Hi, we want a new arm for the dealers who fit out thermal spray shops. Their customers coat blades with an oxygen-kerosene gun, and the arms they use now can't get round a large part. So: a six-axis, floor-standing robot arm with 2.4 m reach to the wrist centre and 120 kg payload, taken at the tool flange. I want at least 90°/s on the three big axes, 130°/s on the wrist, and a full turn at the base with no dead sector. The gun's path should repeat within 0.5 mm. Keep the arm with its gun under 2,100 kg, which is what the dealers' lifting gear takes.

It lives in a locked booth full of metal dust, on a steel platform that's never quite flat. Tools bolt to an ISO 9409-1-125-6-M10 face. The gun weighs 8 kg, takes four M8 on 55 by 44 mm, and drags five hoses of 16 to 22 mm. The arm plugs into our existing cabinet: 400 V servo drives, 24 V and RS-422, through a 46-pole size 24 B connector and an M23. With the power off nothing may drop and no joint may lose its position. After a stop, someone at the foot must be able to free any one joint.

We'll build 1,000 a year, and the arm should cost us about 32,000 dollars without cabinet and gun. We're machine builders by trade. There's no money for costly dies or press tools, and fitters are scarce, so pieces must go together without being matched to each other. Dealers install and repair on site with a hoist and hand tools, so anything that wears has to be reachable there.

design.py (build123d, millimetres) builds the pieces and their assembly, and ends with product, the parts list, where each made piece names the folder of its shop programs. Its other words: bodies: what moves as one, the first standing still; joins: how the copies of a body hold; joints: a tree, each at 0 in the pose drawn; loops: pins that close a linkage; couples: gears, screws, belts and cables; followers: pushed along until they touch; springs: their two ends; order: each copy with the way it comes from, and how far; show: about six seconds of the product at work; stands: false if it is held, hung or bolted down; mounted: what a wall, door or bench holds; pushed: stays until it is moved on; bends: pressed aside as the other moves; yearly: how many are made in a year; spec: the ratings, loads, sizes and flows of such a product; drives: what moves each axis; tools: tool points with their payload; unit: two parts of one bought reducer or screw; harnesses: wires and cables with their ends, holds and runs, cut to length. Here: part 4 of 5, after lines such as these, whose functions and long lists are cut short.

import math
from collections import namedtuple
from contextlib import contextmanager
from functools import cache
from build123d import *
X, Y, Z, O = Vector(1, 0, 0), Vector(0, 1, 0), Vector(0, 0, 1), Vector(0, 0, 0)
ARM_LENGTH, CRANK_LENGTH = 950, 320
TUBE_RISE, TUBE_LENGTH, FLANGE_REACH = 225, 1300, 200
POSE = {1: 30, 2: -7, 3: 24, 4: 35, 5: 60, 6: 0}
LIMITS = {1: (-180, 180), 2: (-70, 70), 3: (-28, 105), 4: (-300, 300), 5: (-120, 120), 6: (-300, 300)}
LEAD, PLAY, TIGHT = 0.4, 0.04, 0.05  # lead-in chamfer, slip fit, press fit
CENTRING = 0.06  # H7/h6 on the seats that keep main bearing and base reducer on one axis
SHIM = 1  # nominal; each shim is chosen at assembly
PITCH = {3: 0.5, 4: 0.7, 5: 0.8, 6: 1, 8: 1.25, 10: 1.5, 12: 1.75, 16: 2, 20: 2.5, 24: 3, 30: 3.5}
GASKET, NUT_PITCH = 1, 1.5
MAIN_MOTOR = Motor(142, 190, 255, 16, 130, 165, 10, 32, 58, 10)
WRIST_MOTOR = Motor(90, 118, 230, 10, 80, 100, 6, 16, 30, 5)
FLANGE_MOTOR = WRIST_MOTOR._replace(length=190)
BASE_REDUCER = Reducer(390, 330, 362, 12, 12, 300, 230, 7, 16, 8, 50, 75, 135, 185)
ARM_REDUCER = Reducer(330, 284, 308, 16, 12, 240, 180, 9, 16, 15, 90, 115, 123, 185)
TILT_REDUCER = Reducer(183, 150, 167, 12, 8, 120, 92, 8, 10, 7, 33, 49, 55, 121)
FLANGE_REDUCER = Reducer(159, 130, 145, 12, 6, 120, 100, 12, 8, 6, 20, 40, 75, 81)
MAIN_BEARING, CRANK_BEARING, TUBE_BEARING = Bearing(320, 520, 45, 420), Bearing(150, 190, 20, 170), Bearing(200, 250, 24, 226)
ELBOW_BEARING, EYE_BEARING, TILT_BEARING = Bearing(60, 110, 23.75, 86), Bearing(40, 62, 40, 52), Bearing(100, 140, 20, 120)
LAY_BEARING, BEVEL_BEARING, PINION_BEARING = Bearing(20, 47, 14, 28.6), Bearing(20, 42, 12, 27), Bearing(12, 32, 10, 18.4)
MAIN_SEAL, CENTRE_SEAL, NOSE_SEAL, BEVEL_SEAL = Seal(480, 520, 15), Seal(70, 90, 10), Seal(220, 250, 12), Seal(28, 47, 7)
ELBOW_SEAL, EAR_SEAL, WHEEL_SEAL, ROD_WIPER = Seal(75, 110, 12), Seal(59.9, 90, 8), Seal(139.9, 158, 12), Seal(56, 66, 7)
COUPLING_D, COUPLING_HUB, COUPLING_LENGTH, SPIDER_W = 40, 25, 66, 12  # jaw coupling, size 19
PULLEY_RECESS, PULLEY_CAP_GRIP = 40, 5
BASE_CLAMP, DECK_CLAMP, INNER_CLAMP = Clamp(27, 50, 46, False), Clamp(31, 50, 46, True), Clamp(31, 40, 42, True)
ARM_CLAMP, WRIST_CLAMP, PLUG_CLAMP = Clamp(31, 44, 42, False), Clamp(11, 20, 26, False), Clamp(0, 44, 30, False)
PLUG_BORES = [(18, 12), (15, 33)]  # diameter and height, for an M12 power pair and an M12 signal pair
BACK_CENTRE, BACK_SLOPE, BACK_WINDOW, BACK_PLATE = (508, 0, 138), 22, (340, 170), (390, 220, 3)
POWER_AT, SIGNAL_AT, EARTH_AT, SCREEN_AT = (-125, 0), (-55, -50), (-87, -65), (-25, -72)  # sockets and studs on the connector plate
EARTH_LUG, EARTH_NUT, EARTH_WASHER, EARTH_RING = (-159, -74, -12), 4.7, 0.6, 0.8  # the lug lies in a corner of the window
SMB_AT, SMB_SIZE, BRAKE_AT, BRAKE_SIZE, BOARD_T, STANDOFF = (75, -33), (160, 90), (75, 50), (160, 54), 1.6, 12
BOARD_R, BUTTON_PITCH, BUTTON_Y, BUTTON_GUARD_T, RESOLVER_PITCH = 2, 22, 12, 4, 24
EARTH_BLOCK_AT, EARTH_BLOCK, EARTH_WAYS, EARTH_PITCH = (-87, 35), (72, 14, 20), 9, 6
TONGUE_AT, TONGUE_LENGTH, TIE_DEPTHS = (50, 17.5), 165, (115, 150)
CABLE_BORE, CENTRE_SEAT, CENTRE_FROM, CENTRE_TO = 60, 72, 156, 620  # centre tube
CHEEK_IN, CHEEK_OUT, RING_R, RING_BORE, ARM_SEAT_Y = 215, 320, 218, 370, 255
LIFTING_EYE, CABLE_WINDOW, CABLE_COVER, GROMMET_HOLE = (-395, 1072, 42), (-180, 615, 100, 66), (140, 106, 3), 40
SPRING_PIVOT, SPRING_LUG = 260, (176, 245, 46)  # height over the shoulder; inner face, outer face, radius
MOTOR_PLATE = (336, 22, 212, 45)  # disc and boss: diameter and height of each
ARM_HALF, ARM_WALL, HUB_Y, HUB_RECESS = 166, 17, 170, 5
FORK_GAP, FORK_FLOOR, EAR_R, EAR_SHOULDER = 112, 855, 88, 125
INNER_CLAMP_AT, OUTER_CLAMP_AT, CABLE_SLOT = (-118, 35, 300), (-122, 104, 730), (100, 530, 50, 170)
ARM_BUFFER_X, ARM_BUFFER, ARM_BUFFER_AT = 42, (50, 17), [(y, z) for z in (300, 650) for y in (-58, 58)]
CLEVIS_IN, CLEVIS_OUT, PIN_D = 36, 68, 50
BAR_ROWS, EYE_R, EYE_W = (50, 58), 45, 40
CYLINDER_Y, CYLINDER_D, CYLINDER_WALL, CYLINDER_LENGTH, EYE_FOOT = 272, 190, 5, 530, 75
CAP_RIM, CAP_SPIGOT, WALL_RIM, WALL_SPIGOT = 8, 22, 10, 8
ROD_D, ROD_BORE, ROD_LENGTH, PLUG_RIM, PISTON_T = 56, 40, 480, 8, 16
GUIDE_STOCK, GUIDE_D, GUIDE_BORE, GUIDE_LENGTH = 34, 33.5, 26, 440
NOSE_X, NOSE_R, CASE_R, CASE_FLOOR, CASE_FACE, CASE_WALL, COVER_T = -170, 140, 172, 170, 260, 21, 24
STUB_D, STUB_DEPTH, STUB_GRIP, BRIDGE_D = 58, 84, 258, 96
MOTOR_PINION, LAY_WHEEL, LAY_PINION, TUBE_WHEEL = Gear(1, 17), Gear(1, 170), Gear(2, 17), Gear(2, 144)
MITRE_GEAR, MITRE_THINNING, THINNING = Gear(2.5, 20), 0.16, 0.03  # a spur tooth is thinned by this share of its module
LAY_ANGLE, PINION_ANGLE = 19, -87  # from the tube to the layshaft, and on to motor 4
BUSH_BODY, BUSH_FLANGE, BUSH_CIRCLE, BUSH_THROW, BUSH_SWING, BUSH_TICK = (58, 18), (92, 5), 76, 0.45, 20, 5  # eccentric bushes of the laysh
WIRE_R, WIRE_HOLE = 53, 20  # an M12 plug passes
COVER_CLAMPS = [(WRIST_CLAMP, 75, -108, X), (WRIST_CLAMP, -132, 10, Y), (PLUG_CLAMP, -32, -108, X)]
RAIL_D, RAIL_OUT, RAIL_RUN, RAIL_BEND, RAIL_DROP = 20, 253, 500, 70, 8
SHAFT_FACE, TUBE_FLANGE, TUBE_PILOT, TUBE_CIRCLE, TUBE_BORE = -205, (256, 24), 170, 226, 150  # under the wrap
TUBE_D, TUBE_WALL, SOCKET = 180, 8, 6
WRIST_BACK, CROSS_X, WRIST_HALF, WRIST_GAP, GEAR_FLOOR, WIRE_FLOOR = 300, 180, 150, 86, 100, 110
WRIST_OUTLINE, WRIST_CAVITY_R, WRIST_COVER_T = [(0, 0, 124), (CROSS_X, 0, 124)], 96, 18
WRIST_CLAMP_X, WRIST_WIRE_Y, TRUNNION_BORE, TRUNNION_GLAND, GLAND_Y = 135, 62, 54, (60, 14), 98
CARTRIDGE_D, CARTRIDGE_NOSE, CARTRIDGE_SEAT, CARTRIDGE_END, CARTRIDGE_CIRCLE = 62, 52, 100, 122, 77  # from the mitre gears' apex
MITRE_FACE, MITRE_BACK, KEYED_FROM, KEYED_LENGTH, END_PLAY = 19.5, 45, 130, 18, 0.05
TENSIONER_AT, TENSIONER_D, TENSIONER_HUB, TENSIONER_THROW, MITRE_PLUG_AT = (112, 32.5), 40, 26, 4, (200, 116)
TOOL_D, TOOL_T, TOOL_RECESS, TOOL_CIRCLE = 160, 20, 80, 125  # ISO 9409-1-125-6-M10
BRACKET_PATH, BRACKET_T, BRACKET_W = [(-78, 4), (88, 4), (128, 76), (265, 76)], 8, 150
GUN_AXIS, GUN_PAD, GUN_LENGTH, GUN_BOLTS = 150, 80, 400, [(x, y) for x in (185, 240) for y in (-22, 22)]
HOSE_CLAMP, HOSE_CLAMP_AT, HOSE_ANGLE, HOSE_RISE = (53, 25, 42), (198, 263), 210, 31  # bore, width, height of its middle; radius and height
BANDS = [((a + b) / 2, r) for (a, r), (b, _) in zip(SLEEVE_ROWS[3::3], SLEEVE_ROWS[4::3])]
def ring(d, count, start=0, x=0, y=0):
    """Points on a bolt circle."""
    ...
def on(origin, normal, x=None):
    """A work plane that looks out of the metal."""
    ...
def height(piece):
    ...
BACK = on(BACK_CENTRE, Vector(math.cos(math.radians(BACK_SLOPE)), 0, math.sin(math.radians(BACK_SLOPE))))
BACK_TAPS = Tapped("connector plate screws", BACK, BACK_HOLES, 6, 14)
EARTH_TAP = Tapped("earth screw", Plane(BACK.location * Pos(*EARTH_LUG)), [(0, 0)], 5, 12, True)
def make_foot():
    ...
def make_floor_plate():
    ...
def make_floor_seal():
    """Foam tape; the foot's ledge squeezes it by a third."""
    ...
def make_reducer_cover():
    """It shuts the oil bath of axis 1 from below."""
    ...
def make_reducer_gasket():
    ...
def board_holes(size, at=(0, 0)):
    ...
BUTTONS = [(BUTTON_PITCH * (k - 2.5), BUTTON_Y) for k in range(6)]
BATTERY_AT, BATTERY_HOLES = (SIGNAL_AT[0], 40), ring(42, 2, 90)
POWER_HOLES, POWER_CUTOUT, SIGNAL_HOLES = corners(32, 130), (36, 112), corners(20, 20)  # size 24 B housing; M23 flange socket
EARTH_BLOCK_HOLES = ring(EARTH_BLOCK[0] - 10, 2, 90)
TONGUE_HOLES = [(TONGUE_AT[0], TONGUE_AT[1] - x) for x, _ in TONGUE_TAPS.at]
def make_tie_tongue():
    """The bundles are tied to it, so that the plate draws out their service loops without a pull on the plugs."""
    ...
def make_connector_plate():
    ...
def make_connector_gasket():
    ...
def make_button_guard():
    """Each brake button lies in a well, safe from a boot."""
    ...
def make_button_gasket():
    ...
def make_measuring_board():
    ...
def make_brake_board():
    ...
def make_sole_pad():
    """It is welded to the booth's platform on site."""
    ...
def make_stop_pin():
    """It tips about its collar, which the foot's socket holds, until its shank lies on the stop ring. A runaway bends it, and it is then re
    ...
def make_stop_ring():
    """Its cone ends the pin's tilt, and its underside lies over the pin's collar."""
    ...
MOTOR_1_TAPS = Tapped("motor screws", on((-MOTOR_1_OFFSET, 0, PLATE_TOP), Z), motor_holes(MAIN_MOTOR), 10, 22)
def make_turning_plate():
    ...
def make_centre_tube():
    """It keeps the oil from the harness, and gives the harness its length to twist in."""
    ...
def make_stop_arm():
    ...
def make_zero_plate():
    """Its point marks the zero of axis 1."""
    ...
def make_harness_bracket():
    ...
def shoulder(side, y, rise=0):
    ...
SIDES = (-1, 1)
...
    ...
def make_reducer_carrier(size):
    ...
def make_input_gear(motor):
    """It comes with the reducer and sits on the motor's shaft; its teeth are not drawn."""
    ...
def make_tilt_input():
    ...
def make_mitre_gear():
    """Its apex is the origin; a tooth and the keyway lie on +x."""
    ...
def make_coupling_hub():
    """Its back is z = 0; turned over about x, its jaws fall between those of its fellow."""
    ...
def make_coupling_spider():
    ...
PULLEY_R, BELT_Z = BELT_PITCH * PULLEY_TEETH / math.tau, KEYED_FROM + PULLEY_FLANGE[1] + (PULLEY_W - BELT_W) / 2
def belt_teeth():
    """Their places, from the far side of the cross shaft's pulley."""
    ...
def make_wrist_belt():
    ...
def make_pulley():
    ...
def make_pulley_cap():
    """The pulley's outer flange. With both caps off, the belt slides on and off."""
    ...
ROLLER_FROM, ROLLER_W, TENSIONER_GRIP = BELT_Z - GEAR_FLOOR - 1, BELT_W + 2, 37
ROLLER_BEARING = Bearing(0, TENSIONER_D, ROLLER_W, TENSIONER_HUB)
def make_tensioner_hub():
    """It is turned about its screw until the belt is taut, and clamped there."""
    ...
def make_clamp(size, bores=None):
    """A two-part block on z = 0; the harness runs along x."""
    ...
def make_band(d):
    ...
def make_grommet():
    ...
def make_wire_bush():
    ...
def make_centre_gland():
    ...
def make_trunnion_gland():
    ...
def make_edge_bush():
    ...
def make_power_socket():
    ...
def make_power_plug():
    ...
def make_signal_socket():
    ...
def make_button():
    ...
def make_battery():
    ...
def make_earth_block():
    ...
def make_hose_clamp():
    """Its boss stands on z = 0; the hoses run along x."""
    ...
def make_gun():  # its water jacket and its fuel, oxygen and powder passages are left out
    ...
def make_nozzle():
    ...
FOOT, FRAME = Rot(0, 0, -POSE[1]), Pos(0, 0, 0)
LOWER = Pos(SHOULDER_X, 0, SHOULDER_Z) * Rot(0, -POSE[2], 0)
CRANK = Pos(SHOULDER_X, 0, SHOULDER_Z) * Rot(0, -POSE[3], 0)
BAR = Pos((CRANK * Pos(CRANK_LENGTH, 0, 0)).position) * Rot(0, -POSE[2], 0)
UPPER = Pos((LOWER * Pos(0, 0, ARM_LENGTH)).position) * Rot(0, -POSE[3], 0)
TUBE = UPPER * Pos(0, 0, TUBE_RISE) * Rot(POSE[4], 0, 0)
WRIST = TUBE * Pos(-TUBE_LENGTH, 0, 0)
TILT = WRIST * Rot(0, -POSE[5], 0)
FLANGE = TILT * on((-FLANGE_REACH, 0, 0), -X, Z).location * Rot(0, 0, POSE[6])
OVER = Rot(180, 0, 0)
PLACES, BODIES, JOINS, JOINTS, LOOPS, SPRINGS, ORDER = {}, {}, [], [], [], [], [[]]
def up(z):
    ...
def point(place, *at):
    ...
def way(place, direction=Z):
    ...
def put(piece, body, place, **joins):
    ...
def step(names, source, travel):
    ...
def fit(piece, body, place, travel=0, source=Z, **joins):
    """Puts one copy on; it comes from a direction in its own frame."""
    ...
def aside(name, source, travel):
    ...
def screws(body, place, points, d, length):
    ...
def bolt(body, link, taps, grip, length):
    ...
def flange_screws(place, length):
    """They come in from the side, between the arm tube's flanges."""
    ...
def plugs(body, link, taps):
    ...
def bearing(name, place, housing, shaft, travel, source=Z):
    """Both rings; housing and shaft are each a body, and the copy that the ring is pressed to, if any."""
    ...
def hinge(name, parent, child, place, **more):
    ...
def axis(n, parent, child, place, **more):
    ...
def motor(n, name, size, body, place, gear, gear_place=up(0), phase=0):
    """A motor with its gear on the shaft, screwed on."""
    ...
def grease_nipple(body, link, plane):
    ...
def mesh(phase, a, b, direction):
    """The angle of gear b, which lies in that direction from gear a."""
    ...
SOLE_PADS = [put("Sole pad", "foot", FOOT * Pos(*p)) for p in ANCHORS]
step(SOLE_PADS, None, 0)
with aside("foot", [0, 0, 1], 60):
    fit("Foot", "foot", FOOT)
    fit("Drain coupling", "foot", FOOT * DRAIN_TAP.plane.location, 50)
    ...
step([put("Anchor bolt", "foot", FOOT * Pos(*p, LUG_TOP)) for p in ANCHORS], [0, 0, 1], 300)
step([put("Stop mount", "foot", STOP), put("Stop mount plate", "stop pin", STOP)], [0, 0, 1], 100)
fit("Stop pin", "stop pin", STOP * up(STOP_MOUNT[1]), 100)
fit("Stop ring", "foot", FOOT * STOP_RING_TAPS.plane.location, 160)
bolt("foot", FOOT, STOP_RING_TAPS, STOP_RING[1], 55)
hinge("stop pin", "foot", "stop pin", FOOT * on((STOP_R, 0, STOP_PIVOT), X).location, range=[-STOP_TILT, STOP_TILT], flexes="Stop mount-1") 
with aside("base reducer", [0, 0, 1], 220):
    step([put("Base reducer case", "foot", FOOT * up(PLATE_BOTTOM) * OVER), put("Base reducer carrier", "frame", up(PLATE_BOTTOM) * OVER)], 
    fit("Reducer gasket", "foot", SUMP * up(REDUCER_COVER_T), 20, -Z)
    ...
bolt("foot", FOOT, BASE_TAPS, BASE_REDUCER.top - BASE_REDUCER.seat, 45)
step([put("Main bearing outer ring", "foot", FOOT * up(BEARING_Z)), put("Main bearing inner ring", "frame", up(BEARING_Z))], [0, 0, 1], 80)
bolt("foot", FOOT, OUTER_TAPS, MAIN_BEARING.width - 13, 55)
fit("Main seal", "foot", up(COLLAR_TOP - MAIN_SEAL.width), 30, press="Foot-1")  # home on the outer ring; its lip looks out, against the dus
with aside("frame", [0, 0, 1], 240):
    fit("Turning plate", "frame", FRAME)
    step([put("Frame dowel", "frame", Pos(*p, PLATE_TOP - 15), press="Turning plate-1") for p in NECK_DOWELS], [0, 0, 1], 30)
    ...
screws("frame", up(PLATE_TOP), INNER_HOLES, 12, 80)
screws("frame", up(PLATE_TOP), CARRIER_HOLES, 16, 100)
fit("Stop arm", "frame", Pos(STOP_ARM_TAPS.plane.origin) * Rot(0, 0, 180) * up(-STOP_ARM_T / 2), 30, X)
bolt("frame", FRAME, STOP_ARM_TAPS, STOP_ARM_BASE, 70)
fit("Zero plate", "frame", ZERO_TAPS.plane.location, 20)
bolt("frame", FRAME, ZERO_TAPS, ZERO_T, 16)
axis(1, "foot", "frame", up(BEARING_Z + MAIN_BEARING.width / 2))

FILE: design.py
MOTORS = {1: MOTOR_1_TAPS.plane.location * Rot(0, 0, 90)}
motor(1, "Main motor", MAIN_MOTOR, "frame", MOTORS[1], "Base reducer input gear")

# ---- Shoulder: axes 2 and 3
for seat in BUFFER_SEATS.values():
    pin = fit("Buffer pin", "frame", seat.location, 220, press="Frame-1")
    fit("Side buffer", "frame", seat.location * up(BUFFER_PIN.start), 110, -Z, press=pin)
INNER_CLAMP_PLACE = LOWER * on(INNER_CLAMP_AT, X, Z).location
with aside("lower arm", [0, 0, 1], 600):
    fit("Lower arm", "lower arm", LOWER)
    ORDER[-1].append({"put": [put("Inner clamp", "lower arm", INNER_CLAMP_PLACE)], "path": [way(LOWER, X * 20), way(LOWER, Z * -600)]})
    bolt("lower arm", LOWER, INNER_CLAMP_HOLES._replace(d=6), -INNER_CLAMP_HOLES.sunk, 30)
    fit("Arm clamp", "lower arm", LOWER * OUTER_CLAMP_TAPS.plane.location, 20)
    bolt("lower arm", LOWER, OUTER_CLAMP_TAPS, ARM_CLAMP.height, 55)
    step([put("Arm buffer", "lower arm", LOWER * ARM_BUFFER_TAPS.plane.location * Pos(*p)) for p in ARM_BUFFER_AT], way(LOWER, X), 30)
    with aside("crank", way(CRANK, -Y), 260):
        fit("Crank", "crank", CRANK)
        for k in (1, 0):
            bearing("Crank bearing", LOWER * JOURNAL_END.location * OVER * up(k * CRANK_BEARING.width), ("lower arm", None), ("crank", "Crank-1"), 160, -Z)
for n, s, body in ((2, 1, "lower arm"), (3, -1, "crank")):
    output, seat = shoulder(s, HUB_Y - HUB_RECESS).location, shoulder(s, HUB_Y - HUB_RECESS + ARM_REDUCER.top).location
    hub = (LOWER if n == 2 else CRANK) * hub_cuts(s)[1].plane.location
    step([put("Arm reducer case", "frame", output), put("Arm reducer carrier", body, hub)], way(hub), 170)
    screws(body, hub * up(carrier_grip(ARM_REDUCER)), hub_cuts(s)[1].at, 16, 130)
    fit("Reducer O ring", "frame", seat * up(4), 50)
    fit("Motor plate", "frame", seat, 60)
    bolt("frame", FRAME, CHEEK_TAPS[s], ARM_REDUCER.top - ARM_REDUCER.seat + MOTOR_PLATE[1], 70)
    plugs("frame", seat, MOTOR_PLATE_PLUGS)
    MOTORS[n] = seat * MOTOR_TAPS.plane.location * Rot(0, 0, 180 * (s > 0))
    motor(n, "Main motor", MAIN_MOTOR, "frame", MOTORS[n], "Arm reducer input gear")
# Axes 2 and 3 stay within 70 degrees of each other, so each needs the other near the middle to run from end to end.
axis(2, "frame", "lower arm", shoulder(-1, -ARM_SEAT_Y).location, after={"axis 3": -POSE[3]})
axis(3, "frame", "crank", shoulder(-1, ARM_SEAT_Y).location, after={"axis 2": sum(LIMITS[3]) / 2 - POSE[2]})

# ---- Elbow, parallel bar and counterweight
with aside("elbow housing", way(UPPER), 260):
    fit("Elbow housing", "upper arm", UPPER)
    fit("Arm clamp", "upper arm", UPPER * ELBOW_CLAMP_TAPS.plane.location, 30)
    bolt("upper arm", UPPER, ELBOW_CLAMP_TAPS, ARM_CLAMP.height, 55)
    RAIL = UPPER * RAIL_TAP.plane.location * Rot(0, 0, 180 + RAIL_DROP)
    with aside("hose rail", way(RAIL), 40):
        fit("Hose rail", "upper arm", RAIL)
        fit("Rail nut", "upper arm", RAIL, 45, -Z)
for k, s in enumerate(SIDES, 1):
    side = UPPER * on(O, Y * s).location
    fit("Ear seal", "lower arm", side * up(EAR_SEAL_Y) * OVER, 70, -Z, press="Lower arm-1")
    with aside(f"stub shaft {k}", way(side), 160):  # its shank is then chilled, and a stepped sleeve drives collar and outer ring home together
        bearing("Elbow bearing", side * up(EAR_SHOULDER), ("lower arm", "Lower arm-1"), ("upper arm", f"Stub shaft-{k}"), 0)
        fit("Elbow shim", "upper arm", side * up(COLLAR_FROM - SHIM), 40)  # sets the preload
        fit("Stub shaft", "upper arm", side, 160, press="Elbow housing-1")
    bolt("upper arm", UPPER, STUB_TAPS[s], STUB_GRIP, 280)  # 190 N m
    fit("Elbow seal", "lower arm", side * up(HUB_Y - 1) * OVER, 170, -Z, press="Lower arm-1")
for plane in EAR_NIPPLES:
    grease_nipple("lower arm", LOWER, plane)
hinge("elbow", "lower arm", "upper arm", UPPER * Plane.XZ.location)
BAR_PINS = [(body, link * on((CRANK_LENGTH, 0, 0), Y).location) for body, link in (("crank", CRANK), ("upper arm", UPPER))]
with aside("parallel bar", way(BAR), 1150):
    fit("Parallel bar", "bar", BAR)
    for body, pin in BAR_PINS:
        bearing("Eye bearing", pin * up(-EYE_W / 2), ("bar", "Parallel bar-1"), (body, None), 50)
for body, pin in BAR_PINS:
    fit("Bar pin", body, pin, 200, -Z)
    fit("Bar sleeve", body, pin, 90)
    fit("Pin nut", body, pin * up(CLEVIS_OUT + 6), 30)
hinge("bar", "crank", "bar", BAR_PINS[0][1])
LOOPS.append({"between": ["bar", "upper arm"], "at": point(BAR_PINS[1][1]), "axis": [0, 1, 0]})
fit("Counterweight", "crank", CRANK, 40, X)
bolt("crank", CRANK, WEIGHT_TAPS, WEIGHT_GRIP, 260)

# ---- Axis 4
CASE, ROLL = UPPER * across(0).location, TUBE * on(O, X).location
bearing("Tube bearing", CASE * up(NOSE_BEARING_X), ("upper arm", "Elbow housing-1"), ("tube", "Tube shaft-1"), 60, -Z)
fit("Nose seal", "upper arm", CASE * up(NOSE_X), 30, -Z, press="Elbow housing-1")  # flush with the nose
with aside("tube shaft", way(ROLL, -Z), 380):  # a sleeve from the rear backs the inner ring while the shaft is pressed home
    fit("Tube shaft", "tube", ROLL)
    fit("Wheel dowel", "tube", ROLL * Pos(*WHEEL_DOWEL, SHAFT_END - 12), 30, press="Tube shaft-1")
bearing("Tube bearing", CASE * up(CASE_FLOOR - TUBE_BEARING.width), ("upper arm", "Elbow housing-1"), ("tube", None), 130)
bearing("Pinion bearing", CASE * Pos(*PINION_AT, PINION_FROM), ("upper arm", "Elbow housing-1"), ("rotor 4", None), 120)
LAY_PHASE = mesh(POSE[4], TUBE_WHEEL, LAY_PINION, X.get_angle(Vector(*LAY_AT)))
LAY = CASE * Pos(*LAY_AT) * Rot(0, 0, LAY_PHASE)
fit("Lay bush", "upper arm", UPPER * FRONT_BUSH_CUTS[0].plane.location, 120)
bolt("upper arm", UPPER, FRONT_BUSH_CUTS[1], BUSH_FLANGE[1], 16)
fit("Wheel shim", "tube", ROLL * up(CASE_FLOOR), 110)  # sets the preload
with aside("gears", way(LAY), 130):  # they are lowered in mesh, as the tube wheel's rim lies between the front bearing and the lay wheel
    fit("Tube wheel", "tube", ROLL)
    fit("Wheel seal", "tube", ROLL * up(SHAFT_END + WHEEL_W - WHEEL_SEAL.width), 80, press="Tube wheel-1")
    with aside("layshaft", way(CASE, Vector(*LAY_AT).normalized()), 80):
        fit("Layshaft", "layshaft", LAY)
        bearing("Lay bearing", LAY * up(LAYSHAFT.start), ("upper arm", None), ("layshaft", "Layshaft-1"), 30, -Z)
        fit("Lay key", "layshaft", LAY * LAYSHAFT_CUTS[0].plane.location, 15)
        fit("Lay wheel", "layshaft", LAY, 70, press="Layshaft-1")
        fit("Lay spacer", "layshaft", LAY, 40)
        bearing("Lay bearing", LAY * up(LAY_REAR), ("upper arm", None), ("layshaft", "Layshaft-1"), 30)
bolt("tube", ROLL, WHEEL_TAPS, WHEEL_W - 9, 35)
axis(4, "upper arm", "tube", CASE)
hinge("layshaft", "upper arm", "layshaft", LAY * up(LAY_WHEEL_X))
COVER = CASE * up(CASE_FACE)
step([put("Cover dowel", "upper arm", COVER * Pos(*p, -12), press="Elbow housing-1") for p in CASE_DOWELS], way(COVER), 30)
with aside("gear cover", way(COVER), 130):  # metal on metal, with flange sealant
    fit("Gear cover", "upper arm", COVER)
    fit("Lay bush", "upper arm", COVER * REAR_BUSH_CUTS[0].plane.location, 30)
    bolt("upper arm", COVER, REAR_BUSH_CUTS[1], BUSH_FLANGE[1], 16)
    fit("Wave washer", "upper arm", LAY * up(LAY_REAR + LAY_BEARING.width), 30, -Z)  # it takes up the stack's scatter, and preloads both bearings lightly
bolt("upper arm", UPPER, CASE_TAPS, COVER_T - 9, 30)
plugs("upper arm", COVER, GEAR_COVER_PLUGS)
for (clamp, *_), taps in zip(COVER_CLAMPS, COVER_CLAMP_TAPS):
    name, length = ("Plug clamp", 55) if clamp is PLUG_CLAMP else ("Wrist clamp", 30)
    fit(name, "upper arm", COVER * taps.plane.location, 30)
    bolt("upper arm", COVER, taps, clamp.height, length)
MOTORS[4], MOTORS[5] = COVER * MOTOR_4_TAPS.plane.location, CASE * up(MOTOR_5_X)
motor(4, "Wrist motor", WRIST_MOTOR, "upper arm", MOTORS[4], "Motor pinion", up(-COVER_X), mesh(LAY_PHASE, LAY_WHEEL, MOTOR_PINION, PINION_ANGLE))
with aside("arm tube", way(ROLL, -Z), 30):  # fillet welds all round
    fit("Arm tube", "tube", ROLL * up(WRIST_FACE + TUBE_FLANGE[1] - SOCKET))
    for end in (ROLL * up(WRIST_FACE), ROLL * up(SHAFT_FACE) * OVER):
        fit("Tube flange", "tube", end, 30, -Z, weld="Arm tube-1")
flange_screws(ROLL * SHAFT_TAPS.plane.location, 40)

# ---- Wrist: axes 5 and 6
INPUT, CROSS, TILT_AXIS = WRIST * on((CROSS_X, 0, 0), X, -Y).location, WRIST * on((CROSS_X, 0, 0), -Y).location, WRIST * on(O, -Y).location
CROSS_PHASE = 180 / MITRE_GEAR.teeth
HEAD = TILT * on((TOOL_T - 3 - FLANGE_REACH, 0, 0), X).location
MOTORS[6] = HEAD * up(FLANGE_REDUCER.back)
axis(5, "tube", "tilt", TILT_AXIS)
axis(6, "tilt", "flange", FLANGE * up(-40))
DRIVE = TUBE * on(O, X, -Y).location
COUPLINGS = [DRIVE * up(DRIVE_FROM), DRIVE * up(DRIVE_TO) * OVER]
with aside("wrist", way(ROLL, -Z), GUARD_LENGTH + 50):
    fit("Wrist fork", "tube", WRIST)
    fit("Wire bush", "tube", WRIST * INPUT_TAPS.plane.location * Pos(WRIST_WIRE_Y, 0), 40, press="Wrist fork-1")
    with aside("tilt housing", way(WRIST, -X), 260):
        fit("Tilt housing", "tilt", TILT)
        with aside("drive 6", way(HEAD, -Z), 250):
            step([put("Flange reducer case", "tilt", HEAD), put("Flange reducer carrier", "flange", FLANGE * up(3 - TOOL_T) * OVER)], None, 0)
            motor(6, "Flange motor", FLANGE_MOTOR, "tilt", MOTORS[6], "Flange reducer input gear")
        bolt("tilt", TILT, HEAD_TAPS, FLANGE_REDUCER.top - FLANGE_REDUCER.seat, 30)
        fit("Tool flange", "flange", FLANGE, 20)
        screws("flange", FLANGE * up(-9), OUTPUT_HOLES, 8, 20)
    tooth = min((place.position for place in belt_teeth()), key=lambda p: p.X)
    TILT_INPUT = TILT_AXIS * Rot(0, 0, math.degrees(math.atan2(tooth.Y, tooth.X)))
    step([put("Tilt reducer case", "tube", TILT_AXIS * up(TILT_SEAT)), put("Tilt reducer carrier", "tilt", TILT * TILT_HUB_TAPS.plane.location),
          put("Tilt reducer input", "tilt input", TILT_INPUT)], way(TILT_AXIS), 100)
    bolt("tube", WRIST, TILT_TAPS, TILT_REDUCER.top - TILT_REDUCER.seat, 30)
    bolt("tilt", TILT, TILT_HUB_TAPS, carrier_grip(TILT_REDUCER), 60)
    with aside("trunnion", way(TILT, Y), 100):
        fit("Trunnion", "tilt", TILT * on(O, Y).location)
        bearing("Tilt bearing", TILT_AXIS * OVER * up(WIRE_FLOOR - TILT_BEARING.width), ("tube", None), ("tilt", "Trunnion-1"), 60, -Z)
    bolt("tilt", TILT, TRUNNION_TAPS, height(TRUNNION) - 12, 50)
    fit("Wrist clamp", "tube", WRIST * WRIST_CLAMP_TAPS.plane.location, 50)
    bolt("tube", WRIST, WRIST_CLAMP_TAPS, WRIST_CLAMP.height, 30)
    for body, place, phase in (("drive shaft", INPUT, 0), ("cross shaft", CROSS, CROSS_PHASE)):
        turn = place * Rot(0, 0, phase)
        with aside(f"{body} cartridge", way(place), 150):
            cartridge = fit("Bevel cartridge", "tube", place)
            journal = body, cartridge.replace("cartridge", "shaft")
            bearing("Bevel bearing", place * up(BEVEL_FRONT), ("tube", cartridge), journal, 30, -Z)
            fit("Bevel seal", "tube", place * up(CARTRIDGE_NOSE + BEVEL_SEAL.width) * OVER, 20, press=cartridge)
            fit("Bevel shaft", body, turn, 110, -Z)
            fit("Bevel spacer", body, turn, 90)
            bearing("Bevel bearing", place * up(CARTRIDGE_END - BEVEL_BEARING.width), ("tube", None), journal, 50)  # its outer ring slides
            fit("Shaft nut", body, turn * up(CARTRIDGE_END), 40)  # 30 N m
            fit("Mitre shim", body, turn * up(MITRE_BACK), 40, -Z)  # sets the backlash
            step([put("Bevel key", body, turn * seat.plane.location) for seat in BEVEL_KEYSEATS], way(turn, X), 15)
            fit("Mitre gear", body, turn, 40, -Z)
            fit("End washer", body, turn * up(MITRE_FACE) * OVER, 20)
            screws(body, turn * up(MITRE_FACE - 2) * OVER, [(0, 0)], 5, 12)
        hinge(body, "tube", body, place * up(CARTRIDGE_SEAT))
    bolt("tube", WRIST, CROSS_TAPS, 10, 20)
    PULLEYS = {"cross shaft": CROSS * Rot(0, 0, CROSS_PHASE) * up(KEYED_FROM), "tilt input": TILT_INPUT * up(KEYED_FROM)}
    for (body, place), shaft in zip(PULLEYS.items(), ("Bevel shaft-2", "Tilt reducer input-1")):
        fit("Pulley", body, place, 40, press=shaft)
    fit("Wrist belt", "tube", TILT_AXIS * up(BELT_Z), 40)
    for body, place in PULLEYS.items():
        fit("Pulley cap", body, place, 20)
        screws(body, place * up(KEYED_LENGTH + PULLEY_CAP_GRIP), [(0, 0)], 5, 16)
    TENSIONER = TILT_AXIS * Pos(*TENSIONER_AT, GEAR_FLOOR)
    step([put("Tensioner hub", "tube", TENSIONER), put("Tensioner roller", "tensioner", TENSIONER * up(ROLLER_FROM))], way(TENSIONER), 70)
    bolt("tube", WRIST, TENSIONER_TAP, TENSIONER_GRIP, 50)
    hinge("tensioner", "tube", "tensioner", TENSIONER * up(ROLLER_FROM + ROLLER_W / 2))
    fit("Coupling hub", "drive shaft", COUPLINGS[0], 40, press="Bevel shaft-1")
    with aside("drive shaft", way(DRIVE), 40):  # the hubs are pressed into their seats, which keep them true, and welded all round
        fit("Drive tube", "drive shaft", COUPLINGS[0] * up(COUPLING_LENGTH + DRIVE_END.outer[1][1]))
        for place in COUPLINGS:
            hub = fit("Drive hub", "drive shaft", place * up(COUPLING_LENGTH), 40, -Z, weld="Drive tube-1")
            fit("Bevel key", "drive shaft", place * up(COUPLING_LENGTH) * DRIVE_KEYSEAT.plane.location, 15)
            jaws = fit("Coupling hub", "drive shaft", place * up(COUPLING_LENGTH) * OVER, 30, press=hub)
            fit("Coupling spider", "drive shaft", place * up((COUPLING_LENGTH - SPIDER_W) / 2), 20, -Z, press=jaws)
    with aside("shaft guard", way(DRIVE), GUARD_LENGTH + 20):
        fit("Shaft guard", "tube", DRIVE * up(GUARD_FROM))
        fit("Guard flange", "tube", DRIVE * up(GUARD_FROM), 20, -Z, weld="Shaft guard-1")
        fit("Guard bush", "tube", DRIVE * up(GUARD_TO), 40, press="Shaft guard-1")
    bolt("tube", WRIST, INPUT_TAPS, 10 + height(GUARD_FLANGE), 30)
    fit("Trunnion gland", "tilt", TILT * on((0, GLAND_Y, 0), Y).location, 70, press="Trunnion-1")  # closed round the harness once motor 6 is plugged
flange_screws(WRIST * WRIST_TAPS.plane.location, 45)
hinge("tilt input", "tube", "tilt input", TILT_AXIS * up(GEAR_FLOOR))
fit("Motor cup", "upper arm", CASE, 130)  # the wrist's two plugs come along the guard, and are passed through the cup first
bolt("upper arm", COVER, CUP_TAPS, 10, 20)
fit("Wire bush", "upper arm", MOTORS[5] * Pos(0, WIRE_R), 110, press="Motor cup-1")
with aside("motor 5", way(CASE), 150):
    step([put("Wrist motor stator", "upper arm", MOTORS[5]), put("Wrist motor rotor", "drive shaft", DRIVE * up(MOTOR_5_X))], None, 0)
    fit("Coupling hub", "drive shaft", COUPLINGS[1], 40, press="Wrist motor rotor-2")
JOINS += [["Coupling spider-1", "Coupling hub-1", "press"], ["Coupling spider-2", "Coupling hub-4", "press"]]  # the spiders are preloaded between the jaws
screws("upper arm", MOTORS[5] * up(WRIST_MOTOR.flange), MOTOR_5_TAPS.at, 6, 20)

# ---- The harness is laid, and its ways are shut
fit("Centre gland", "frame", up(CENTRE_TO), 30, press="Centre tube-1")
for s in SIDES:
    cover = fit("Cable cover", "frame", WINDOW_TAPS[s].plane.location, 30)
    bolt("frame", FRAME, WINDOW_TAPS[s], CABLE_COVER[2], 16)
    fit("Grommet", "frame", WINDOW_TAPS[s].plane.location, 30, snap=cover)
    face = WRIST * WRIST_COVER_TAPS[s].plane.location
    fit("Wrist gasket", "tube", face, 20)
    fit("Wrist cover", "tube", face * up(GASKET), 30)
    bolt("tube", WRIST, WRIST_COVER_TAPS[s], GASKET + WRIST_COVER_T - 9, 20)
for plug in MITRE_PLUGS:
    plugs("tube", WRIST, plug)

# ---- Spring cylinders. A press squeezes the springs, and a spacer holds the rod out until both eyes are on; the order leaves these tools out
for s, side in zip(SIDES, ("near", "far")):
    top, bottom = UPPER.position + Y * s * CYLINDER_Y, shoulder(s, CYLINDER_Y, SPRING_PIVOT).origin
    line, barrel, rod = on(top, (bottom - top).normalized(), Y).location, f"{side} cylinder", f"{side} rod"
    cap, wall = line * up(EYE_FOOT) * Rot(0, 0, 45), line * up(EYE_FOOT + CYLINDER_LENGTH - WALL_RIM)
    fit("Cylinder pin", "frame", shoulder(s, 0, SPRING_PIVOT).location, 80)
    with aside(barrel, [0, s, 0], 70):
        tube = fit("Cylinder tube", barrel, cap * up(CAP_RIM))
        end = fit("End wall", barrel, wall, 30, weld=tube)
        fit("Guide ring", barrel, wall, CYLINDER_LENGTH, -Z, press=end)
        fit("Rod wiper", barrel, wall * up(WALL_RIM - ROD_WIPER.width), 20, press=end)
        name = fit("Cylinder spring", barrel, line * up(PISTON_AT + PISTON_T), CYLINDER_LENGTH, -Z)
        SPRINGS.append({"copy": name, "from": [rod, point(line, 0, 0, PISTON_AT + PISTON_T)], "to": [barrel, point(wall, 0, 0, -WALL_SPIGOT)]})
        with aside(rod, way(line, -Z), CYLINDER_LENGTH + 30):
            stem = fit("Piston rod", rod, line * up(ROD_END - ROD_LENGTH))
            fit("Piston", rod, line * up(PISTON_AT), 30, -Z, weld=stem)
            fit("Rod plug", rod, line * up(ROD_END), 30, weld=stem)
        eye = on(bottom, Y * s, top - bottom).location
        bearing("Eye bearing", eye * up(-EYE_W / 2), (rod, fit("Rod eye", rod, eye, 20, -X)), ("frame", None), 50)
        screws(rod, line * up(ROD_END + ROD_PLUG.start) * OVER, [(0, 0)], 16, 45)
        ORDER[-1][-1]["travel"] = CYLINDER_LENGTH + 50
        with aside(f"{side} cap", way(line, -Z), GUIDE_LENGTH + 30):
            lid = fit("Cylinder cap", barrel, cap)
            eye = on(top, Y * s, bottom - top).location
            bearing("Eye bearing", eye * up(-EYE_W / 2), (barrel, fit("Cap eye", barrel, eye, 20, -X)), ("upper arm", None), 50)
            screws(barrel, cap * up(CAP.inner[0][1]), [(0, 0)], 16, 35)
            guide = fit("Guide tube", barrel, cap * up(CAP.inner[0][1]), 30, press=lid)
            fit("Guide bush", barrel, cap * up(CAP.inner[0][1] + GUIDE_LENGTH), 40, press=guide)
        for tap in CAP_TAPS:
            bolt(barrel, cap, tap, SEAT_WALL, 20)
    for body, at in (("upper arm", top), ("frame", bottom)):
        fit("Pin nut", body, on(at, Y * s).location * up(EYE_W / 2), 30)
    hinge(barrel, "upper arm", barrel, on(top, Y).location)
    JOINTS.append({"name": rod, "type": "slide", "on": barrel, "moves": rod, "at": point(wall), "axis": way(line)})
    LOOPS.append({"between": [rod, "frame"], "at": list(bottom), "axis": [0, 1, 0]})

# ---- Connector plate with the boards
PANEL = FOOT * BACK.location * up(GASKET)
OUTSIDE = PANEL * up(BACK_PLATE[2])
SMB, BRAKES = (PANEL * Pos(*at, -STANDOFF) * OVER for at in (SMB_AT, BRAKE_AT))
BATTERY, EARTH, SCREEN = (PANEL * Pos(*at) * OVER for at in (BATTERY_AT, EARTH_AT, SCREEN_AT))
EARTHS, TONGUE = PANEL * Pos(*EARTH_BLOCK_AT) * OVER, PANEL * Pos(*TONGUE_AT) * OVER * Rot(0, 0, 90)
BOND = FOOT * EARTH_TAP.plane.location
fit("Earth washer", "foot", BOND, 30)  # each toothed washer lies on a spot that is masked from the paint
BOND_SCREW = fit("Screw M5x12", "foot", BOND * up(EARTH_WASHER + EARTH_RING), 30)
fit("Connector gasket", "foot", FOOT * BACK.location, 20)
with aside("connector plate", way(PANEL), TONGUE_LENGTH + 20):
    fit("Connector plate", "foot", PANEL)
    for name, at, holes, d, length in (("Power socket", POWER_AT, POWER_HOLES, 4, 10), ("Signal socket", SIGNAL_AT, SIGNAL_HOLES, 3, 8)):
        fit(name, "foot", OUTSIDE * Pos(*at), 30)
        screws("foot", PANEL * Pos(*at) * OVER, holes, d, length)
    fit("Battery", "foot", BATTERY, 20)
    screws("foot", OUTSIDE * Pos(*BATTERY_AT), BATTERY_HOLES, 3, 8)
    fit("Earth block", "foot", EARTHS, 20)
    screws("foot", OUTSIDE * Pos(*EARTH_BLOCK_AT), EARTH_BLOCK_HOLES, 3, 8)
    fit("Tie tongue", "foot", TONGUE, 20)
    screws("foot", OUTSIDE, TONGUE_HOLES, 4, 8)
    screws("foot", OUTSIDE, [EARTH_AT, SCREEN_AT], 5, 16)
    for stud in (EARTH, SCREEN):
        fit("Earth washer", "foot", stud, 20)
        for z in (0, EARTH_NUT + EARTH_RING):  # the wire's ring lies between them
            fit("Earth nut", "foot", stud * up(EARTH_WASHER + z), 20)
    fit("Button gasket", "foot", OUTSIDE * Pos(*BRAKE_AT), 20)
    fit("Button guard", "foot", OUTSIDE * Pos(*BRAKE_AT, GASKET), 20)
    for posts, grip, length in ((board_holes(SMB_SIZE, SMB_AT), 0, 8), (board_holes(BRAKE_SIZE, BRAKE_AT), GASKET + BUTTON_GUARD_T, 12)):
        step([put("Standoff", "foot", PANEL * Pos(*p, -STANDOFF)) for p in posts], way(PANEL, -Z), 20)
        screws("foot", OUTSIDE * up(grip), posts, 3, length)
    fit("Measuring board", "foot", SMB, 20)
    with aside("brake board", way(BRAKES), 30):
        fit("Brake board", "foot", BRAKES)
        step([put("Brake button", "foot", BRAKES * OVER * Pos(*p), solder="Brake board-1") for p in BUTTONS], way(PANEL), 10)
    screws("foot", SMB * up(BOARD_T), board_holes(SMB_SIZE), 3, 6)
    screws("foot", BRAKES * up(BOARD_T), board_holes(BRAKE_SIZE), 3, 6)
bolt("foot", FOOT, BACK_TAPS, GASKET + BACK_PLATE[2], 16)
fit("Power plug", "foot", OUTSIDE * Pos(*POWER_AT), 20)

# ---- Wraps and gun, added in the spray shop
fit("Tube wrap", "tube", TUBE * Rot(-POSE[4] - 90, 0, 0), 160, glue="Tube flange-1")  # taped on
fit("Tube wrap", "tube", TUBE * Rot(90 - POSE[4], 0, 0), 160, sew="Tube wrap-1")
for x, r in BANDS:
    ORDER[-1].append({"put": [put(f"Band {2 * r}", "tube", ROLL * up(x - 13), tie="Tube wrap-1")], "in_place": "wound"})
for name, at, lean in (("Bib", BIB_AT, BIB_LEAN), ("Apron", APRON_AT, APRON_LEAN)):
    fit(name, "lower arm", LOWER * Pos(*at) * Rot(0, lean, 0) * Rot(-90, 0, 0), 160, -X, glue="Lower arm-1")  # taped on; it hangs limp
fit("Tool dowel", "flange", FLANGE * Pos(*TOOL_DOWEL[0], -10), 30, press="Tool flange-1")
fit("Gun bracket", "flange", FLANGE, 30)
HOSE_HOLDER = FLANGE * Rot(0, 0, HOSE_ANGLE)
with aside("hose arm", way(FLANGE), 30):
    fit("Hose arm", "flange", HOSE_HOLDER)
    fit("Hose clamp", "flange", HOSE_HOLDER * HOSE_PAD, 20)
    screws("flange", HOSE_HOLDER * HOSE_PAD * up(-BRACKET_T) * OVER, [(0, 0)], 8, 20)
screws("flange", HOSE_HOLDER * up(2 * BRACKET_T), HOSE_ARM_CUTS[0].at, 10, 30)
screws("flange", HOSE_HOLDER * up(BRACKET_T), ring(TOOL_CIRCLE, 2, 60) + ring(TOOL_CIRCLE, 2, 120), 10, 20)
step([put("Gun", "flange", FLANGE), put("Gun nozzle", "flange", FLANGE * on((0, 0, GUN_AXIS), X).location)], way(FLANGE), 30)
screws("flange", FLANGE * up(GUN_PAD - BRACKET_T) * OVER, GUN_BOLTS, 8, 20)


def copies(name, piece):
    return [place * piece for place in PLACES[name]]


if __name__ == "__main__":
    assembly = Compound(children=[
        *copies("Sole pad", make_sole_pad()),  # Sole pad
        *copies("Foot", make_foot()),  # Foot
        *copies("Drain coupling", make_drain_coupling()),  # Drain coupling
        *copies("Grease nipple", make_grease_nipple()),  # Grease nipple
        *copies("Floor plate", make_floor_plate()),  # Floor plate
        *copies("Floor seal", make_floor_seal()),  # Floor seal
        *copies("Base clamp", make_clamp(BASE_CLAMP)),  # Base clamp
        *copies("Anchor bolt", make_anchor_bolt()),  # Anchor bolt
        *copies("Stop mount", make_stop_mount()),  # Stop mount
        *copies("Stop mount plate", make_stop_mount_plate()),  # Stop mount plate
        *copies("Stop pin", make_stop_pin()),  # Stop pin
        *copies("Stop ring", make_stop_ring()),  # Stop ring
        *copies("Base reducer case", make_reducer_case(BASE_REDUCER)),  # Base reducer case
        *copies("Base reducer carrier", make_reducer_carrier(BASE_REDUCER)),  # Base reducer carrier
        *copies("Reducer gasket", make_reducer_gasket()),  # Reducer gasket
        *copies("Reducer cover", make_reducer_cover()),  # Reducer cover
        *copies("Centre seal", make_seal(*CENTRE_SEAL)),  # Centre seal
        *copies("Drain nipple", make_drain_nipple()),  # Drain nipple
        *copies("Main bearing outer ring", make_main_outer_ring()),  # Main bearing outer ring
        *copies("Main bearing inner ring", make_main_inner_ring()),  # Main bearing inner ring
        *copies("Main seal", make_seal(*MAIN_SEAL._replace(od=MAIN_SEAL.od + CENTRING + TIGHT))),  # Main seal
        *copies("Turning plate", make_turning_plate()),  # Turning plate
        *copies("Frame dowel", make_dowel(12, 30)),  # Frame dowel
        *copies("Centre tube", make_centre_tube()),  # Centre tube
        *copies("Edge bush", make_edge_bush()),  # Edge bush
        *copies("Centre gland", make_centre_gland()),  # Centre gland
        *copies("Harness bracket", make_harness_bracket()),  # Harness bracket
        *copies("Frame", make_frame()),  # Frame
        *copies("Deck clamp", make_clamp(DECK_CLAMP)),  # Deck clamp
        *copies("Stop arm", make_stop_arm()),  # Stop arm
        *copies("Zero plate", make_zero_plate()),  # Zero plate
        *copies("Main motor stator", make_stator(MAIN_MOTOR)),  # Main motor stator
        *copies("Main motor rotor", make_rotor(MAIN_MOTOR)),  # Main motor rotor
        *copies("Base reducer input gear", make_input_gear(MAIN_MOTOR)),  # Base reducer input gear
        *copies("Buffer pin", make_buffer_pin()),  # Buffer pin
        *copies("Side buffer", make_side_buffer()),  # Side buffer
        *copies("Lower arm", make_lower_arm()),  # Lower arm
        *copies("Inner clamp", make_clamp(INNER_CLAMP)),  # Inner clamp
        *copies("Arm clamp", make_clamp(ARM_CLAMP)),  # Arm clamp
        *copies("Arm buffer", make_arm_buffer()),  # Arm buffer
        *copies("Crank bearing outer ring", make_outer_ring(CRANK_BEARING)),  # Crank bearing outer ring
        *copies("Crank bearing inner ring", make_inner_ring(CRANK_BEARING)),  # Crank bearing inner ring
        *copies("Crank", make_crank()),  # Crank
        *copies("Arm reducer case", make_reducer_case(ARM_REDUCER)),  # Arm reducer case
        *copies("Arm reducer carrier", make_reducer_carrier(ARM_REDUCER)),  # Arm reducer carrier
        *copies("Reducer O ring", make_o_ring()),  # Reducer O ring
        *copies("Motor plate", make_motor_plate()),  # Motor plate
        *copies("Oil plug", make_oil_plug()),  # Oil plug
        *copies("Arm reducer input gear", make_input_gear(MAIN_MOTOR)),  # Arm reducer input gear
        *copies("Cable cover", make_cable_cover()),  # Cable cover
        *copies("Grommet", make_grommet()),  # Grommet
        *copies("Elbow housing", make_elbow_housing()),  # Elbow housing
        *copies("Hose rail", make_hose_rail()),  # Hose rail
        *copies("Rail nut", make_nut(RAIL_D, 30, 18)),  # Rail nut
        *copies("Ear seal", make_seal(*EAR_SEAL)),  # Ear seal
        *copies("Elbow bearing outer ring", make_outer_ring(ELBOW_BEARING)),  # Elbow bearing outer ring
        *copies("Elbow bearing inner ring", make_inner_ring(ELBOW_BEARING)),  # Elbow bearing inner ring
        *copies("Elbow shim", pipe(75, ELBOW_BEARING.bore + 0.1, SHIM)),  # Elbow shim
        *copies("Stub shaft", make_stub_shaft()),  # Stub shaft
        *copies("Elbow seal", make_seal(*ELBOW_SEAL)),  # Elbow seal
        *copies("Parallel bar", make_parallel_bar()),  # Parallel bar
        *copies("Eye bearing outer ring", make_outer_ring(EYE_BEARING)),  # Eye bearing outer ring
        *copies("Eye bearing inner ring", make_inner_ring(EYE_BEARING)),  # Eye bearing inner ring
        *copies("Bar pin", make_bar_pin()),  # Bar pin
        *copies("Bar sleeve", make_bar_sleeve()),  # Bar sleeve
        *copies("Pin nut", make_slotted_nut(40, 50, 58, 11)),  # Pin nut
        *copies("Counterweight", make_counterweight()),  # Counterweight
        *copies("Tube shaft", make_tube_shaft()),  # Tube shaft
        *copies("Wheel dowel", make_dowel(8, 24)),  # Wheel dowel
        *copies("Nose seal", make_seal(*NOSE_SEAL)),  # Nose seal
        *copies("Tube bearing outer ring", make_outer_ring(TUBE_BEARING)),  # Tube bearing outer ring
        *copies("Tube bearing inner ring", make_inner_ring(TUBE_BEARING)),  # Tube bearing inner ring
        *copies("Pinion bearing outer ring", make_outer_ring(PINION_BEARING)),  # Pinion bearing outer ring
        *copies("Pinion bearing inner ring", make_inner_ring(PINION_BEARING)),  # Pinion bearing inner ring
        *copies("Lay bearing outer ring", make_outer_ring(LAY_BEARING)),  # Lay bearing outer ring
        *copies("Lay bearing inner ring", make_inner_ring(LAY_BEARING)),  # Lay bearing inner ring
        *copies("Wheel shim", make_wheel_shim()),  # Wheel shim
        *copies("Tube wheel", make_tube_wheel()),  # Tube wheel
        *copies("Wheel seal", make_seal(*WHEEL_SEAL)),  # Wheel seal
        *copies("Layshaft", make_layshaft()),  # Layshaft
        *copies("Lay key", make_key(LAYSHAFT_CUTS[0])),  # Lay key
        *copies("Lay wheel", make_lay_wheel()),  # Lay wheel
        *copies("Lay spacer", make_lay_spacer()),  # Lay spacer
        *copies("Lay bush", make_lay_bush()),  # Lay bush
        *copies("Wave washer", make_wave_washer()),  # Wave washer
        *copies("Cover dowel", make_dowel(8, 24)),  # Cover dowel
        *copies("Gear cover", make_gear_cover()),  # Gear cover
        *copies("Plug clamp", make_clamp(PLUG_CLAMP, PLUG_BORES)),  # Plug clamp
        *copies("Wrist clamp", make_clamp(WRIST_CLAMP)),  # Wrist clamp
        *copies("Motor cup", make_motor_cup()),  # Motor cup
        *copies("Wire bush", make_wire_bush()),  # Wire bush
        *copies("Wrist motor stator", make_stator(WRIST_MOTOR)),  # Wrist motor stator
        *copies("Wrist motor rotor", make_rotor(WRIST_MOTOR)),  # Wrist motor rotor
        *copies("Motor pinion", make_motor_pinion()),  # Motor pinion
        *copies("Arm tube", make_arm_tube()),  # Arm tube
        *copies("Tube flange", make_tube_flange()),  # Tube flange
        *copies("Wrist fork", make_wrist_fork()),  # Wrist fork
        *copies("Tilt housing", make_tilt_housing()),  # Tilt housing
        *copies("Flange reducer case", make_reducer_case(FLANGE_REDUCER)),  # Flange reducer case
        *copies("Flange reducer carrier", make_reducer_carrier(FLANGE_REDUCER)),  # Flange reducer carrier
        *copies("Flange motor stator", make_stator(FLANGE_MOTOR, flush=True)),  # Flange motor stator
        *copies("Flange motor rotor", make_rotor(FLANGE_MOTOR)),  # Flange motor rotor
        *copies("Flange reducer input gear", make_input_gear(FLANGE_MOTOR)),  # Flange reducer input gear
        *copies("Tool flange", make_tool_flange()),  # Tool flange
        *copies("Tilt reducer case", make_reducer_case(TILT_REDUCER)),  # Tilt reducer case
        *copies("Tilt reducer carrier", make_reducer_carrier(TILT_REDUCER)),  # Tilt reducer carrier
        *copies("Tilt reducer input", make_tilt_input()),  # Tilt reducer input
        *copies("Tilt bearing outer ring", make_outer_ring(TILT_BEARING)),  # Tilt bearing outer ring
        *copies("Tilt bearing inner ring", make_inner_ring(TILT_BEARING)),  # Tilt bearing inner ring
        *copies("Trunnion", make_trunnion()),  # Trunnion
        *copies("Trunnion gland", make_trunnion_gland()),  # Trunnion gland
        *copies("Bevel cartridge", make_bevel_cartridge()),  # Bevel cartridge
        *copies("Bevel bearing outer ring", make_outer_ring(BEVEL_BEARING)),  # Bevel bearing outer ring
        *copies("Bevel bearing inner ring", make_inner_ring(BEVEL_BEARING)),  # Bevel bearing inner ring
        *copies("Bevel seal", make_seal(*BEVEL_SEAL)),  # Bevel seal
        *copies("Bevel shaft", make_bevel_shaft()),  # Bevel shaft
        *copies("Bevel spacer", make_bevel_spacer()),  # Bevel spacer
        *copies("Shaft nut", make_slotted_nut(20, 26, 32, 6)),  # Shaft nut
        *copies("Mitre shim", pipe(22, 16.1, SHIM)),  # Mitre shim
        *copies("Bevel key", make_key(BEVEL_KEYSEATS[0])),  # Bevel key
        *copies("Mitre gear", make_mitre_gear()),  # Mitre gear
        *copies("End washer", pipe(22, 5.3, 2)),  # End washer
        *copies("Pulley", make_pulley()),  # Pulley
        *copies("Pulley cap", make_pulley_cap()),  # Pulley cap
        *copies("Wrist belt", make_wrist_belt()),  # Wrist belt
        *copies("Tensioner hub", make_tensioner_hub()),  # Tensioner hub
        *copies("Tensioner roller", make_outer_ring(ROLLER_BEARING)),  # Tensioner roller
        *copies("Coupling hub", make_coupling_hub()),  # Coupling hub
        *copies("Coupling spider", make_coupling_spider()),  # Coupling spider
        *copies("Shaft guard", make_shaft_guard()),  # Shaft guard
        *copies("Guard flange", make_guard_flange()),  # Guard flange
        *copies("Guard bush", make_guard_bush()),  # Guard bush
        *copies("Drive tube", make_drive_tube()),  # Drive tube
        *copies("Drive hub", make_drive_hub()),  # Drive hub
        *copies("Wrist gasket", make_wrist_gasket()),  # Wrist gasket
        *copies("Wrist cover", make_wrist_cover()),  # Wrist cover
        *copies("Cylinder pin", make_cylinder_pin()),  # Cylinder pin
        *copies("Cylinder tube", make_cylinder_tube()),  # Cylinder tube
        *copies("End wall", make_end_wall()),  # End wall
        *copies("Guide ring", make_guide_ring()),  # Guide ring
        *copies("Rod wiper", make_seal(*ROD_WIPER)),  # Rod wiper
        *copies("Cylinder spring", make_cylinder_spring()),  # Cylinder spring
        *copies("Piston rod", make_piston_rod()),  # Piston rod
        *copies("Piston", make_piston()),  # Piston
        *copies("Rod plug", make_rod_plug()),  # Rod plug
        *copies("Rod eye", make_eye()),  # Rod eye
        *copies("Cylinder cap", make_cylinder_cap()),  # Cylinder cap
        *copies("Cap eye", make_eye()),  # Cap eye
        *copies("Guide tube", make_guide_tube()),  # Guide tube
        *copies("Guide bush", make_guide_bush()),  # Guide bush
        *copies("Connector gasket", make_connector_gasket()),  # Connector gasket
        *copies("Connector plate", make_connector_plate()),  # Connector plate
        *copies("Power socket", make_power_socket()),  # Power socket
        *copies("Signal socket", make_signal_socket()),  # Signal socket
        *copies("Battery", make_battery()),  # Battery
        *copies("Earth block", make_earth_block()),  # Earth block
        *copies("Tie tongue", make_tie_tongue()),  # Tie tongue
        *copies("Earth washer", pipe(10, 5.3, EARTH_WASHER)),  # Earth washer
        *copies("Earth nut", make_nut(5, 8, EARTH_NUT)),  # Earth nut
        *copies("Button gasket", make_button_gasket()),  # Button gasket
        *copies("Button guard", make_button_guard()),  # Button guard
        *copies("Standoff", make_nut(3, 5.5, STANDOFF)),  # Standoff
        *copies("Measuring board", make_measuring_board()),  # Measuring board

        *copies("Brake board", make_brake_board()),  # Brake board
        *copies("Brake button", make_button()),  # Brake button
        *copies("Power plug", make_power_plug()),  # Power plug
        *copies("Tube wrap", make_tube_wrap()),  # Tube wrap
        *copies("Band 236", make_band(236)),  # Band 236
        *copies("Band 216", make_band(216)),  # Band 216
        *copies("Band 240", make_band(240)),  # Band 240
        *copies("Band 256", make_band(256)),  # Band 256
        *copies("Bib", make_bib()),  # Bib
        *copies("Apron", make_apron()),  # Apron
        *copies("Tool dowel", make_dowel(10, 18)),  # Tool dowel
        *copies("Gun bracket", make_gun_bracket()),  # Gun bracket
        *copies("Hose arm", make_hose_arm()),  # Hose arm
        *copies("Hose clamp", make_hose_clamp()),  # Hose clamp
        *copies("Gun", make_gun()),  # Gun
        *copies("Gun nozzle", make_nozzle()),  # Gun nozzle
        *copies("Screw M3x6", make_screw(3, 6)),  # Screw M3x6
        *copies("Screw M3x8", make_screw(3, 8)),  # Screw M3x8
        *copies("Screw M3x12", make_screw(3, 12)),  # Screw M3x12
        *copies("Screw M4x8", make_screw(4, 8)),  # Screw M4x8
        *copies("Screw M4x10", make_screw(4, 10)),  # Screw M4x10
        *copies("Screw M5x12", make_screw(5, 12)),  # Screw M5x12
        *copies("Screw M5x16", make_screw(5, 16)),  # Screw M5x16
        *copies("Screw M6x16", make_screw(6, 16)),  # Screw M6x16
        *copies("Screw M6x20", make_screw(6, 20)),  # Screw M6x20
        *copies("Screw M6x30", make_screw(6, 30)),  # Screw M6x30
        *copies("Screw M6x55", make_screw(6, 55)),  # Screw M6x55
        *copies("Screw M8x20", make_screw(8, 20)),  # Screw M8x20
        *copies("Screw M8x30", make_screw(8, 30)),  # Screw M8x30
        *copies("Screw M8x35", make_screw(8, 35)),  # Screw M8x35
        *copies("Screw M8x50", make_screw(8, 50)),  # Screw M8x50
        *copies("Screw M10x20", make_screw(10, 20)),  # Screw M10x20
        *copies("Screw M10x30", make_screw(10, 30)),  # Screw M10x30
        *copies("Screw M10x35", make_screw(10, 35)),  # Screw M10x35
        *copies("Screw M10x60", make_screw(10, 60)),  # Screw M10x60
        *copies("Screw M12x40", make_screw(12, 40)),  # Screw M12x40
        *copies("Screw M12x45", make_screw(12, 45)),  # Screw M12x45
        *copies("Screw M12x55", make_screw(12, 55)),  # Screw M12x55
        *copies("Screw M12x70", make_screw(12, 70)),  # Screw M12x70
        *copies("Screw M12x80", make_screw(12, 80)),  # Screw M12x80
        *copies("Screw M16x35", make_screw(16, 35)),  # Screw M16x35
        *copies("Screw M16x45", make_screw(16, 45)),  # Screw M16x45
        *copies("Screw M16x70", make_screw(16, 70)),  # Screw M16x70
        *copies("Screw M16x100", make_screw(16, 100)),  # Screw M16x100
        *copies("Screw M16x130", make_screw(16, 130)),  # Screw M16x130
        *copies("Screw M16x280", make_screw(16, 280)),  # Screw M16x280
        *copies("Screw M20x260", make_screw(20, 260)),  # Screw M20x260
    ])

# ======== The product

ORANGE, IRON, STEEL, ALLOY, GEAR_STEEL = "#ee7a24 paint", "ductile iron", "structural steel S355", "alloy steel 42CrMo4", "case-hardening steel 16MnCr5"
SHEET, RUBBER = "mild steel S235", {"material": "rubber NBR", "finish": "black rubber"}


def threads(d, start, end, points=((0, 0),), male=False, pitch=None):
    return [{"male": male, "d": d, "pitch": pitch or PITCH[d], "from": [x, y, start], "to": [x, y, end]} for x, y in points]


def planned(*features):
    """The threads of tapped holes that made pieces screw into."""
    return [{"male": False, "d": f.d, "pitch": PITCH[f.d], "from": list(f.plane.origin), "to": list(f.plane.offset(-f.depth).origin)} for f in features]


def made(material, finish, *names):
    return {name: {"folder": name.lower().replace(" ", "_"), "material": material, "finish": finish} for name in names}


def unit(name, sold_as, grams, material="steel", finish="ground steel"):
    """A bought part; grams is a number, or a number for each of its parts."""
    parts = grams if isinstance(grams, dict) else {"": grams}
    return {f"{name} {part}".strip(): {"bought": sold_as, "material": material, "finish": finish, "grams": g} for part, g in parts.items()}


def rings(name, sold_as, grams):
    return unit(name, sold_as, {"outer ring": round(0.6 * grams), "inner ring": round(0.4 * grams)}, "bearing steel 100Cr6")


SERVO = "AC servo motor 400 V {} with resolver, thermistor and 24 V holding brake"
PIECES = {
    **made(IRON, ORANGE, "Foot", "Turning plate", "Frame", "Motor plate", "Lower arm", "Crank", "Parallel bar", "Elbow housing", "Tilt housing", "Cap eye"),
    **made("cast steel", ORANGE, "Counterweight"),
    **made("aluminium A356", ORANGE, "Reducer cover", "Gear cover", "Wrist fork", "Wrist cover"),
    **made(SHEET, ORANGE, "Connector plate", "Button guard", "Cable cover", "Zero plate"),
    **made(SHEET, "zinc steel", "Floor plate", "Harness bracket", "Tie tongue", "Gun bracket", "Hose arm"),
    **made("steel C45", "zinc steel", "Stop ring"),
    **made(ALLOY, "zinc steel", "Hose rail", "Stop pin"),
    **made("stainless steel 304", "stainless steel", "Wheel shim"),
    **made(STEEL, ORANGE, "Stop arm", "Cylinder tube", "End wall", "Cylinder cap", "Arm tube", "Tube flange"),
    **made(IRON, "#c8c8c4 paint", "Rod eye"),
    **made(STEEL, "blackened steel", "Sole pad", "Centre tube"),
    **made(STEEL, "oiled steel", "Piston", "Rod plug", "Guide tube", "Drive tube", "Drive hub", "Shaft guard", "Guard flange", "Lay spacer", "Bevel spacer"),
    **made("aluminium 6061-T6", "aluminium", "Pulley cap"),
    **made(STEEL, "chrome", "Piston rod"),
    **made(ALLOY, ORANGE, "Buffer pin"),
    **made("steel C45", "blackened steel", "Motor cup", "Tube shaft", "Lay bush", "Bevel cartridge", "Trunnion", "Tool flange"),
    **made(ALLOY, "blackened steel", "Bar pin", "Bar sleeve", "Stub shaft", "Cylinder pin", "Bevel shaft"),
    **made(GEAR_STEEL, "ground steel", "Tube wheel", "Layshaft", "Lay wheel", "Motor pinion"),
    **made("phosphor bronze", "bronze", "Guide ring", "Guide bush", "Guard bush"),
    **made("spring steel", "blackened steel", "Cylinder spring"),
    **made("rubber NBR", "black rubber", "Connector gasket", "Button gasket", "Reducer gasket", "Wrist gasket"),
    **made("fabric", "#b4b2ae fabric", "Tube wrap", "Bib", "Apron"),
    **made("FR4", "green plastic", "Measuring board", "Brake board"),
    **{name: {"bought": name.replace("Screw", "ISO4762")} for name in PLACES if name.startswith("Screw")},
    "Frame dowel": {"bought": "ISO2338 12x30"},
    "Wheel dowel": {"bought": "ISO2338 8x24"},
    "Cover dowel": {"bought": "ISO2338 8x24"},
    "Tool dowel": {"bought": "ISO2338 10x18"},
    "Earth nut": {"bought": "ISO4032 M5"},
    "Rail nut": {"bought": "ISO4032 M20"},
    **{f"Pinion bearing {side} ring": {"bought": "BEARING 6201"} for side in ("outer", "inner")},
    **unit("Main motor", SERVO.format("5 kW 16 N m"), {"stator": 16500, "rotor": 5500}, finish=ORANGE),
    **unit("Wrist motor", SERVO.format("2 kW 6.4 N m"), {"stator": 5800, "rotor": 1800}, finish=ORANGE),
    **unit("Flange motor", SERVO.format("1.5 kW 4.8 N m, flush sockets,"), {"stator": 4600, "rotor": 1500}, finish="black paint"),
    **unit("Base reducer", "hollow cycloidal reducer with output seal and floating carrier, 185 to 1, 2450 N m", {"case": 24000, "carrier": 42000, "input gear": 600}),
    **unit("Arm reducer", "cycloidal reducer size 320, 185 to 1, 3136 N m", {"case": 16000, "carrier": 28000, "input gear": 600}),
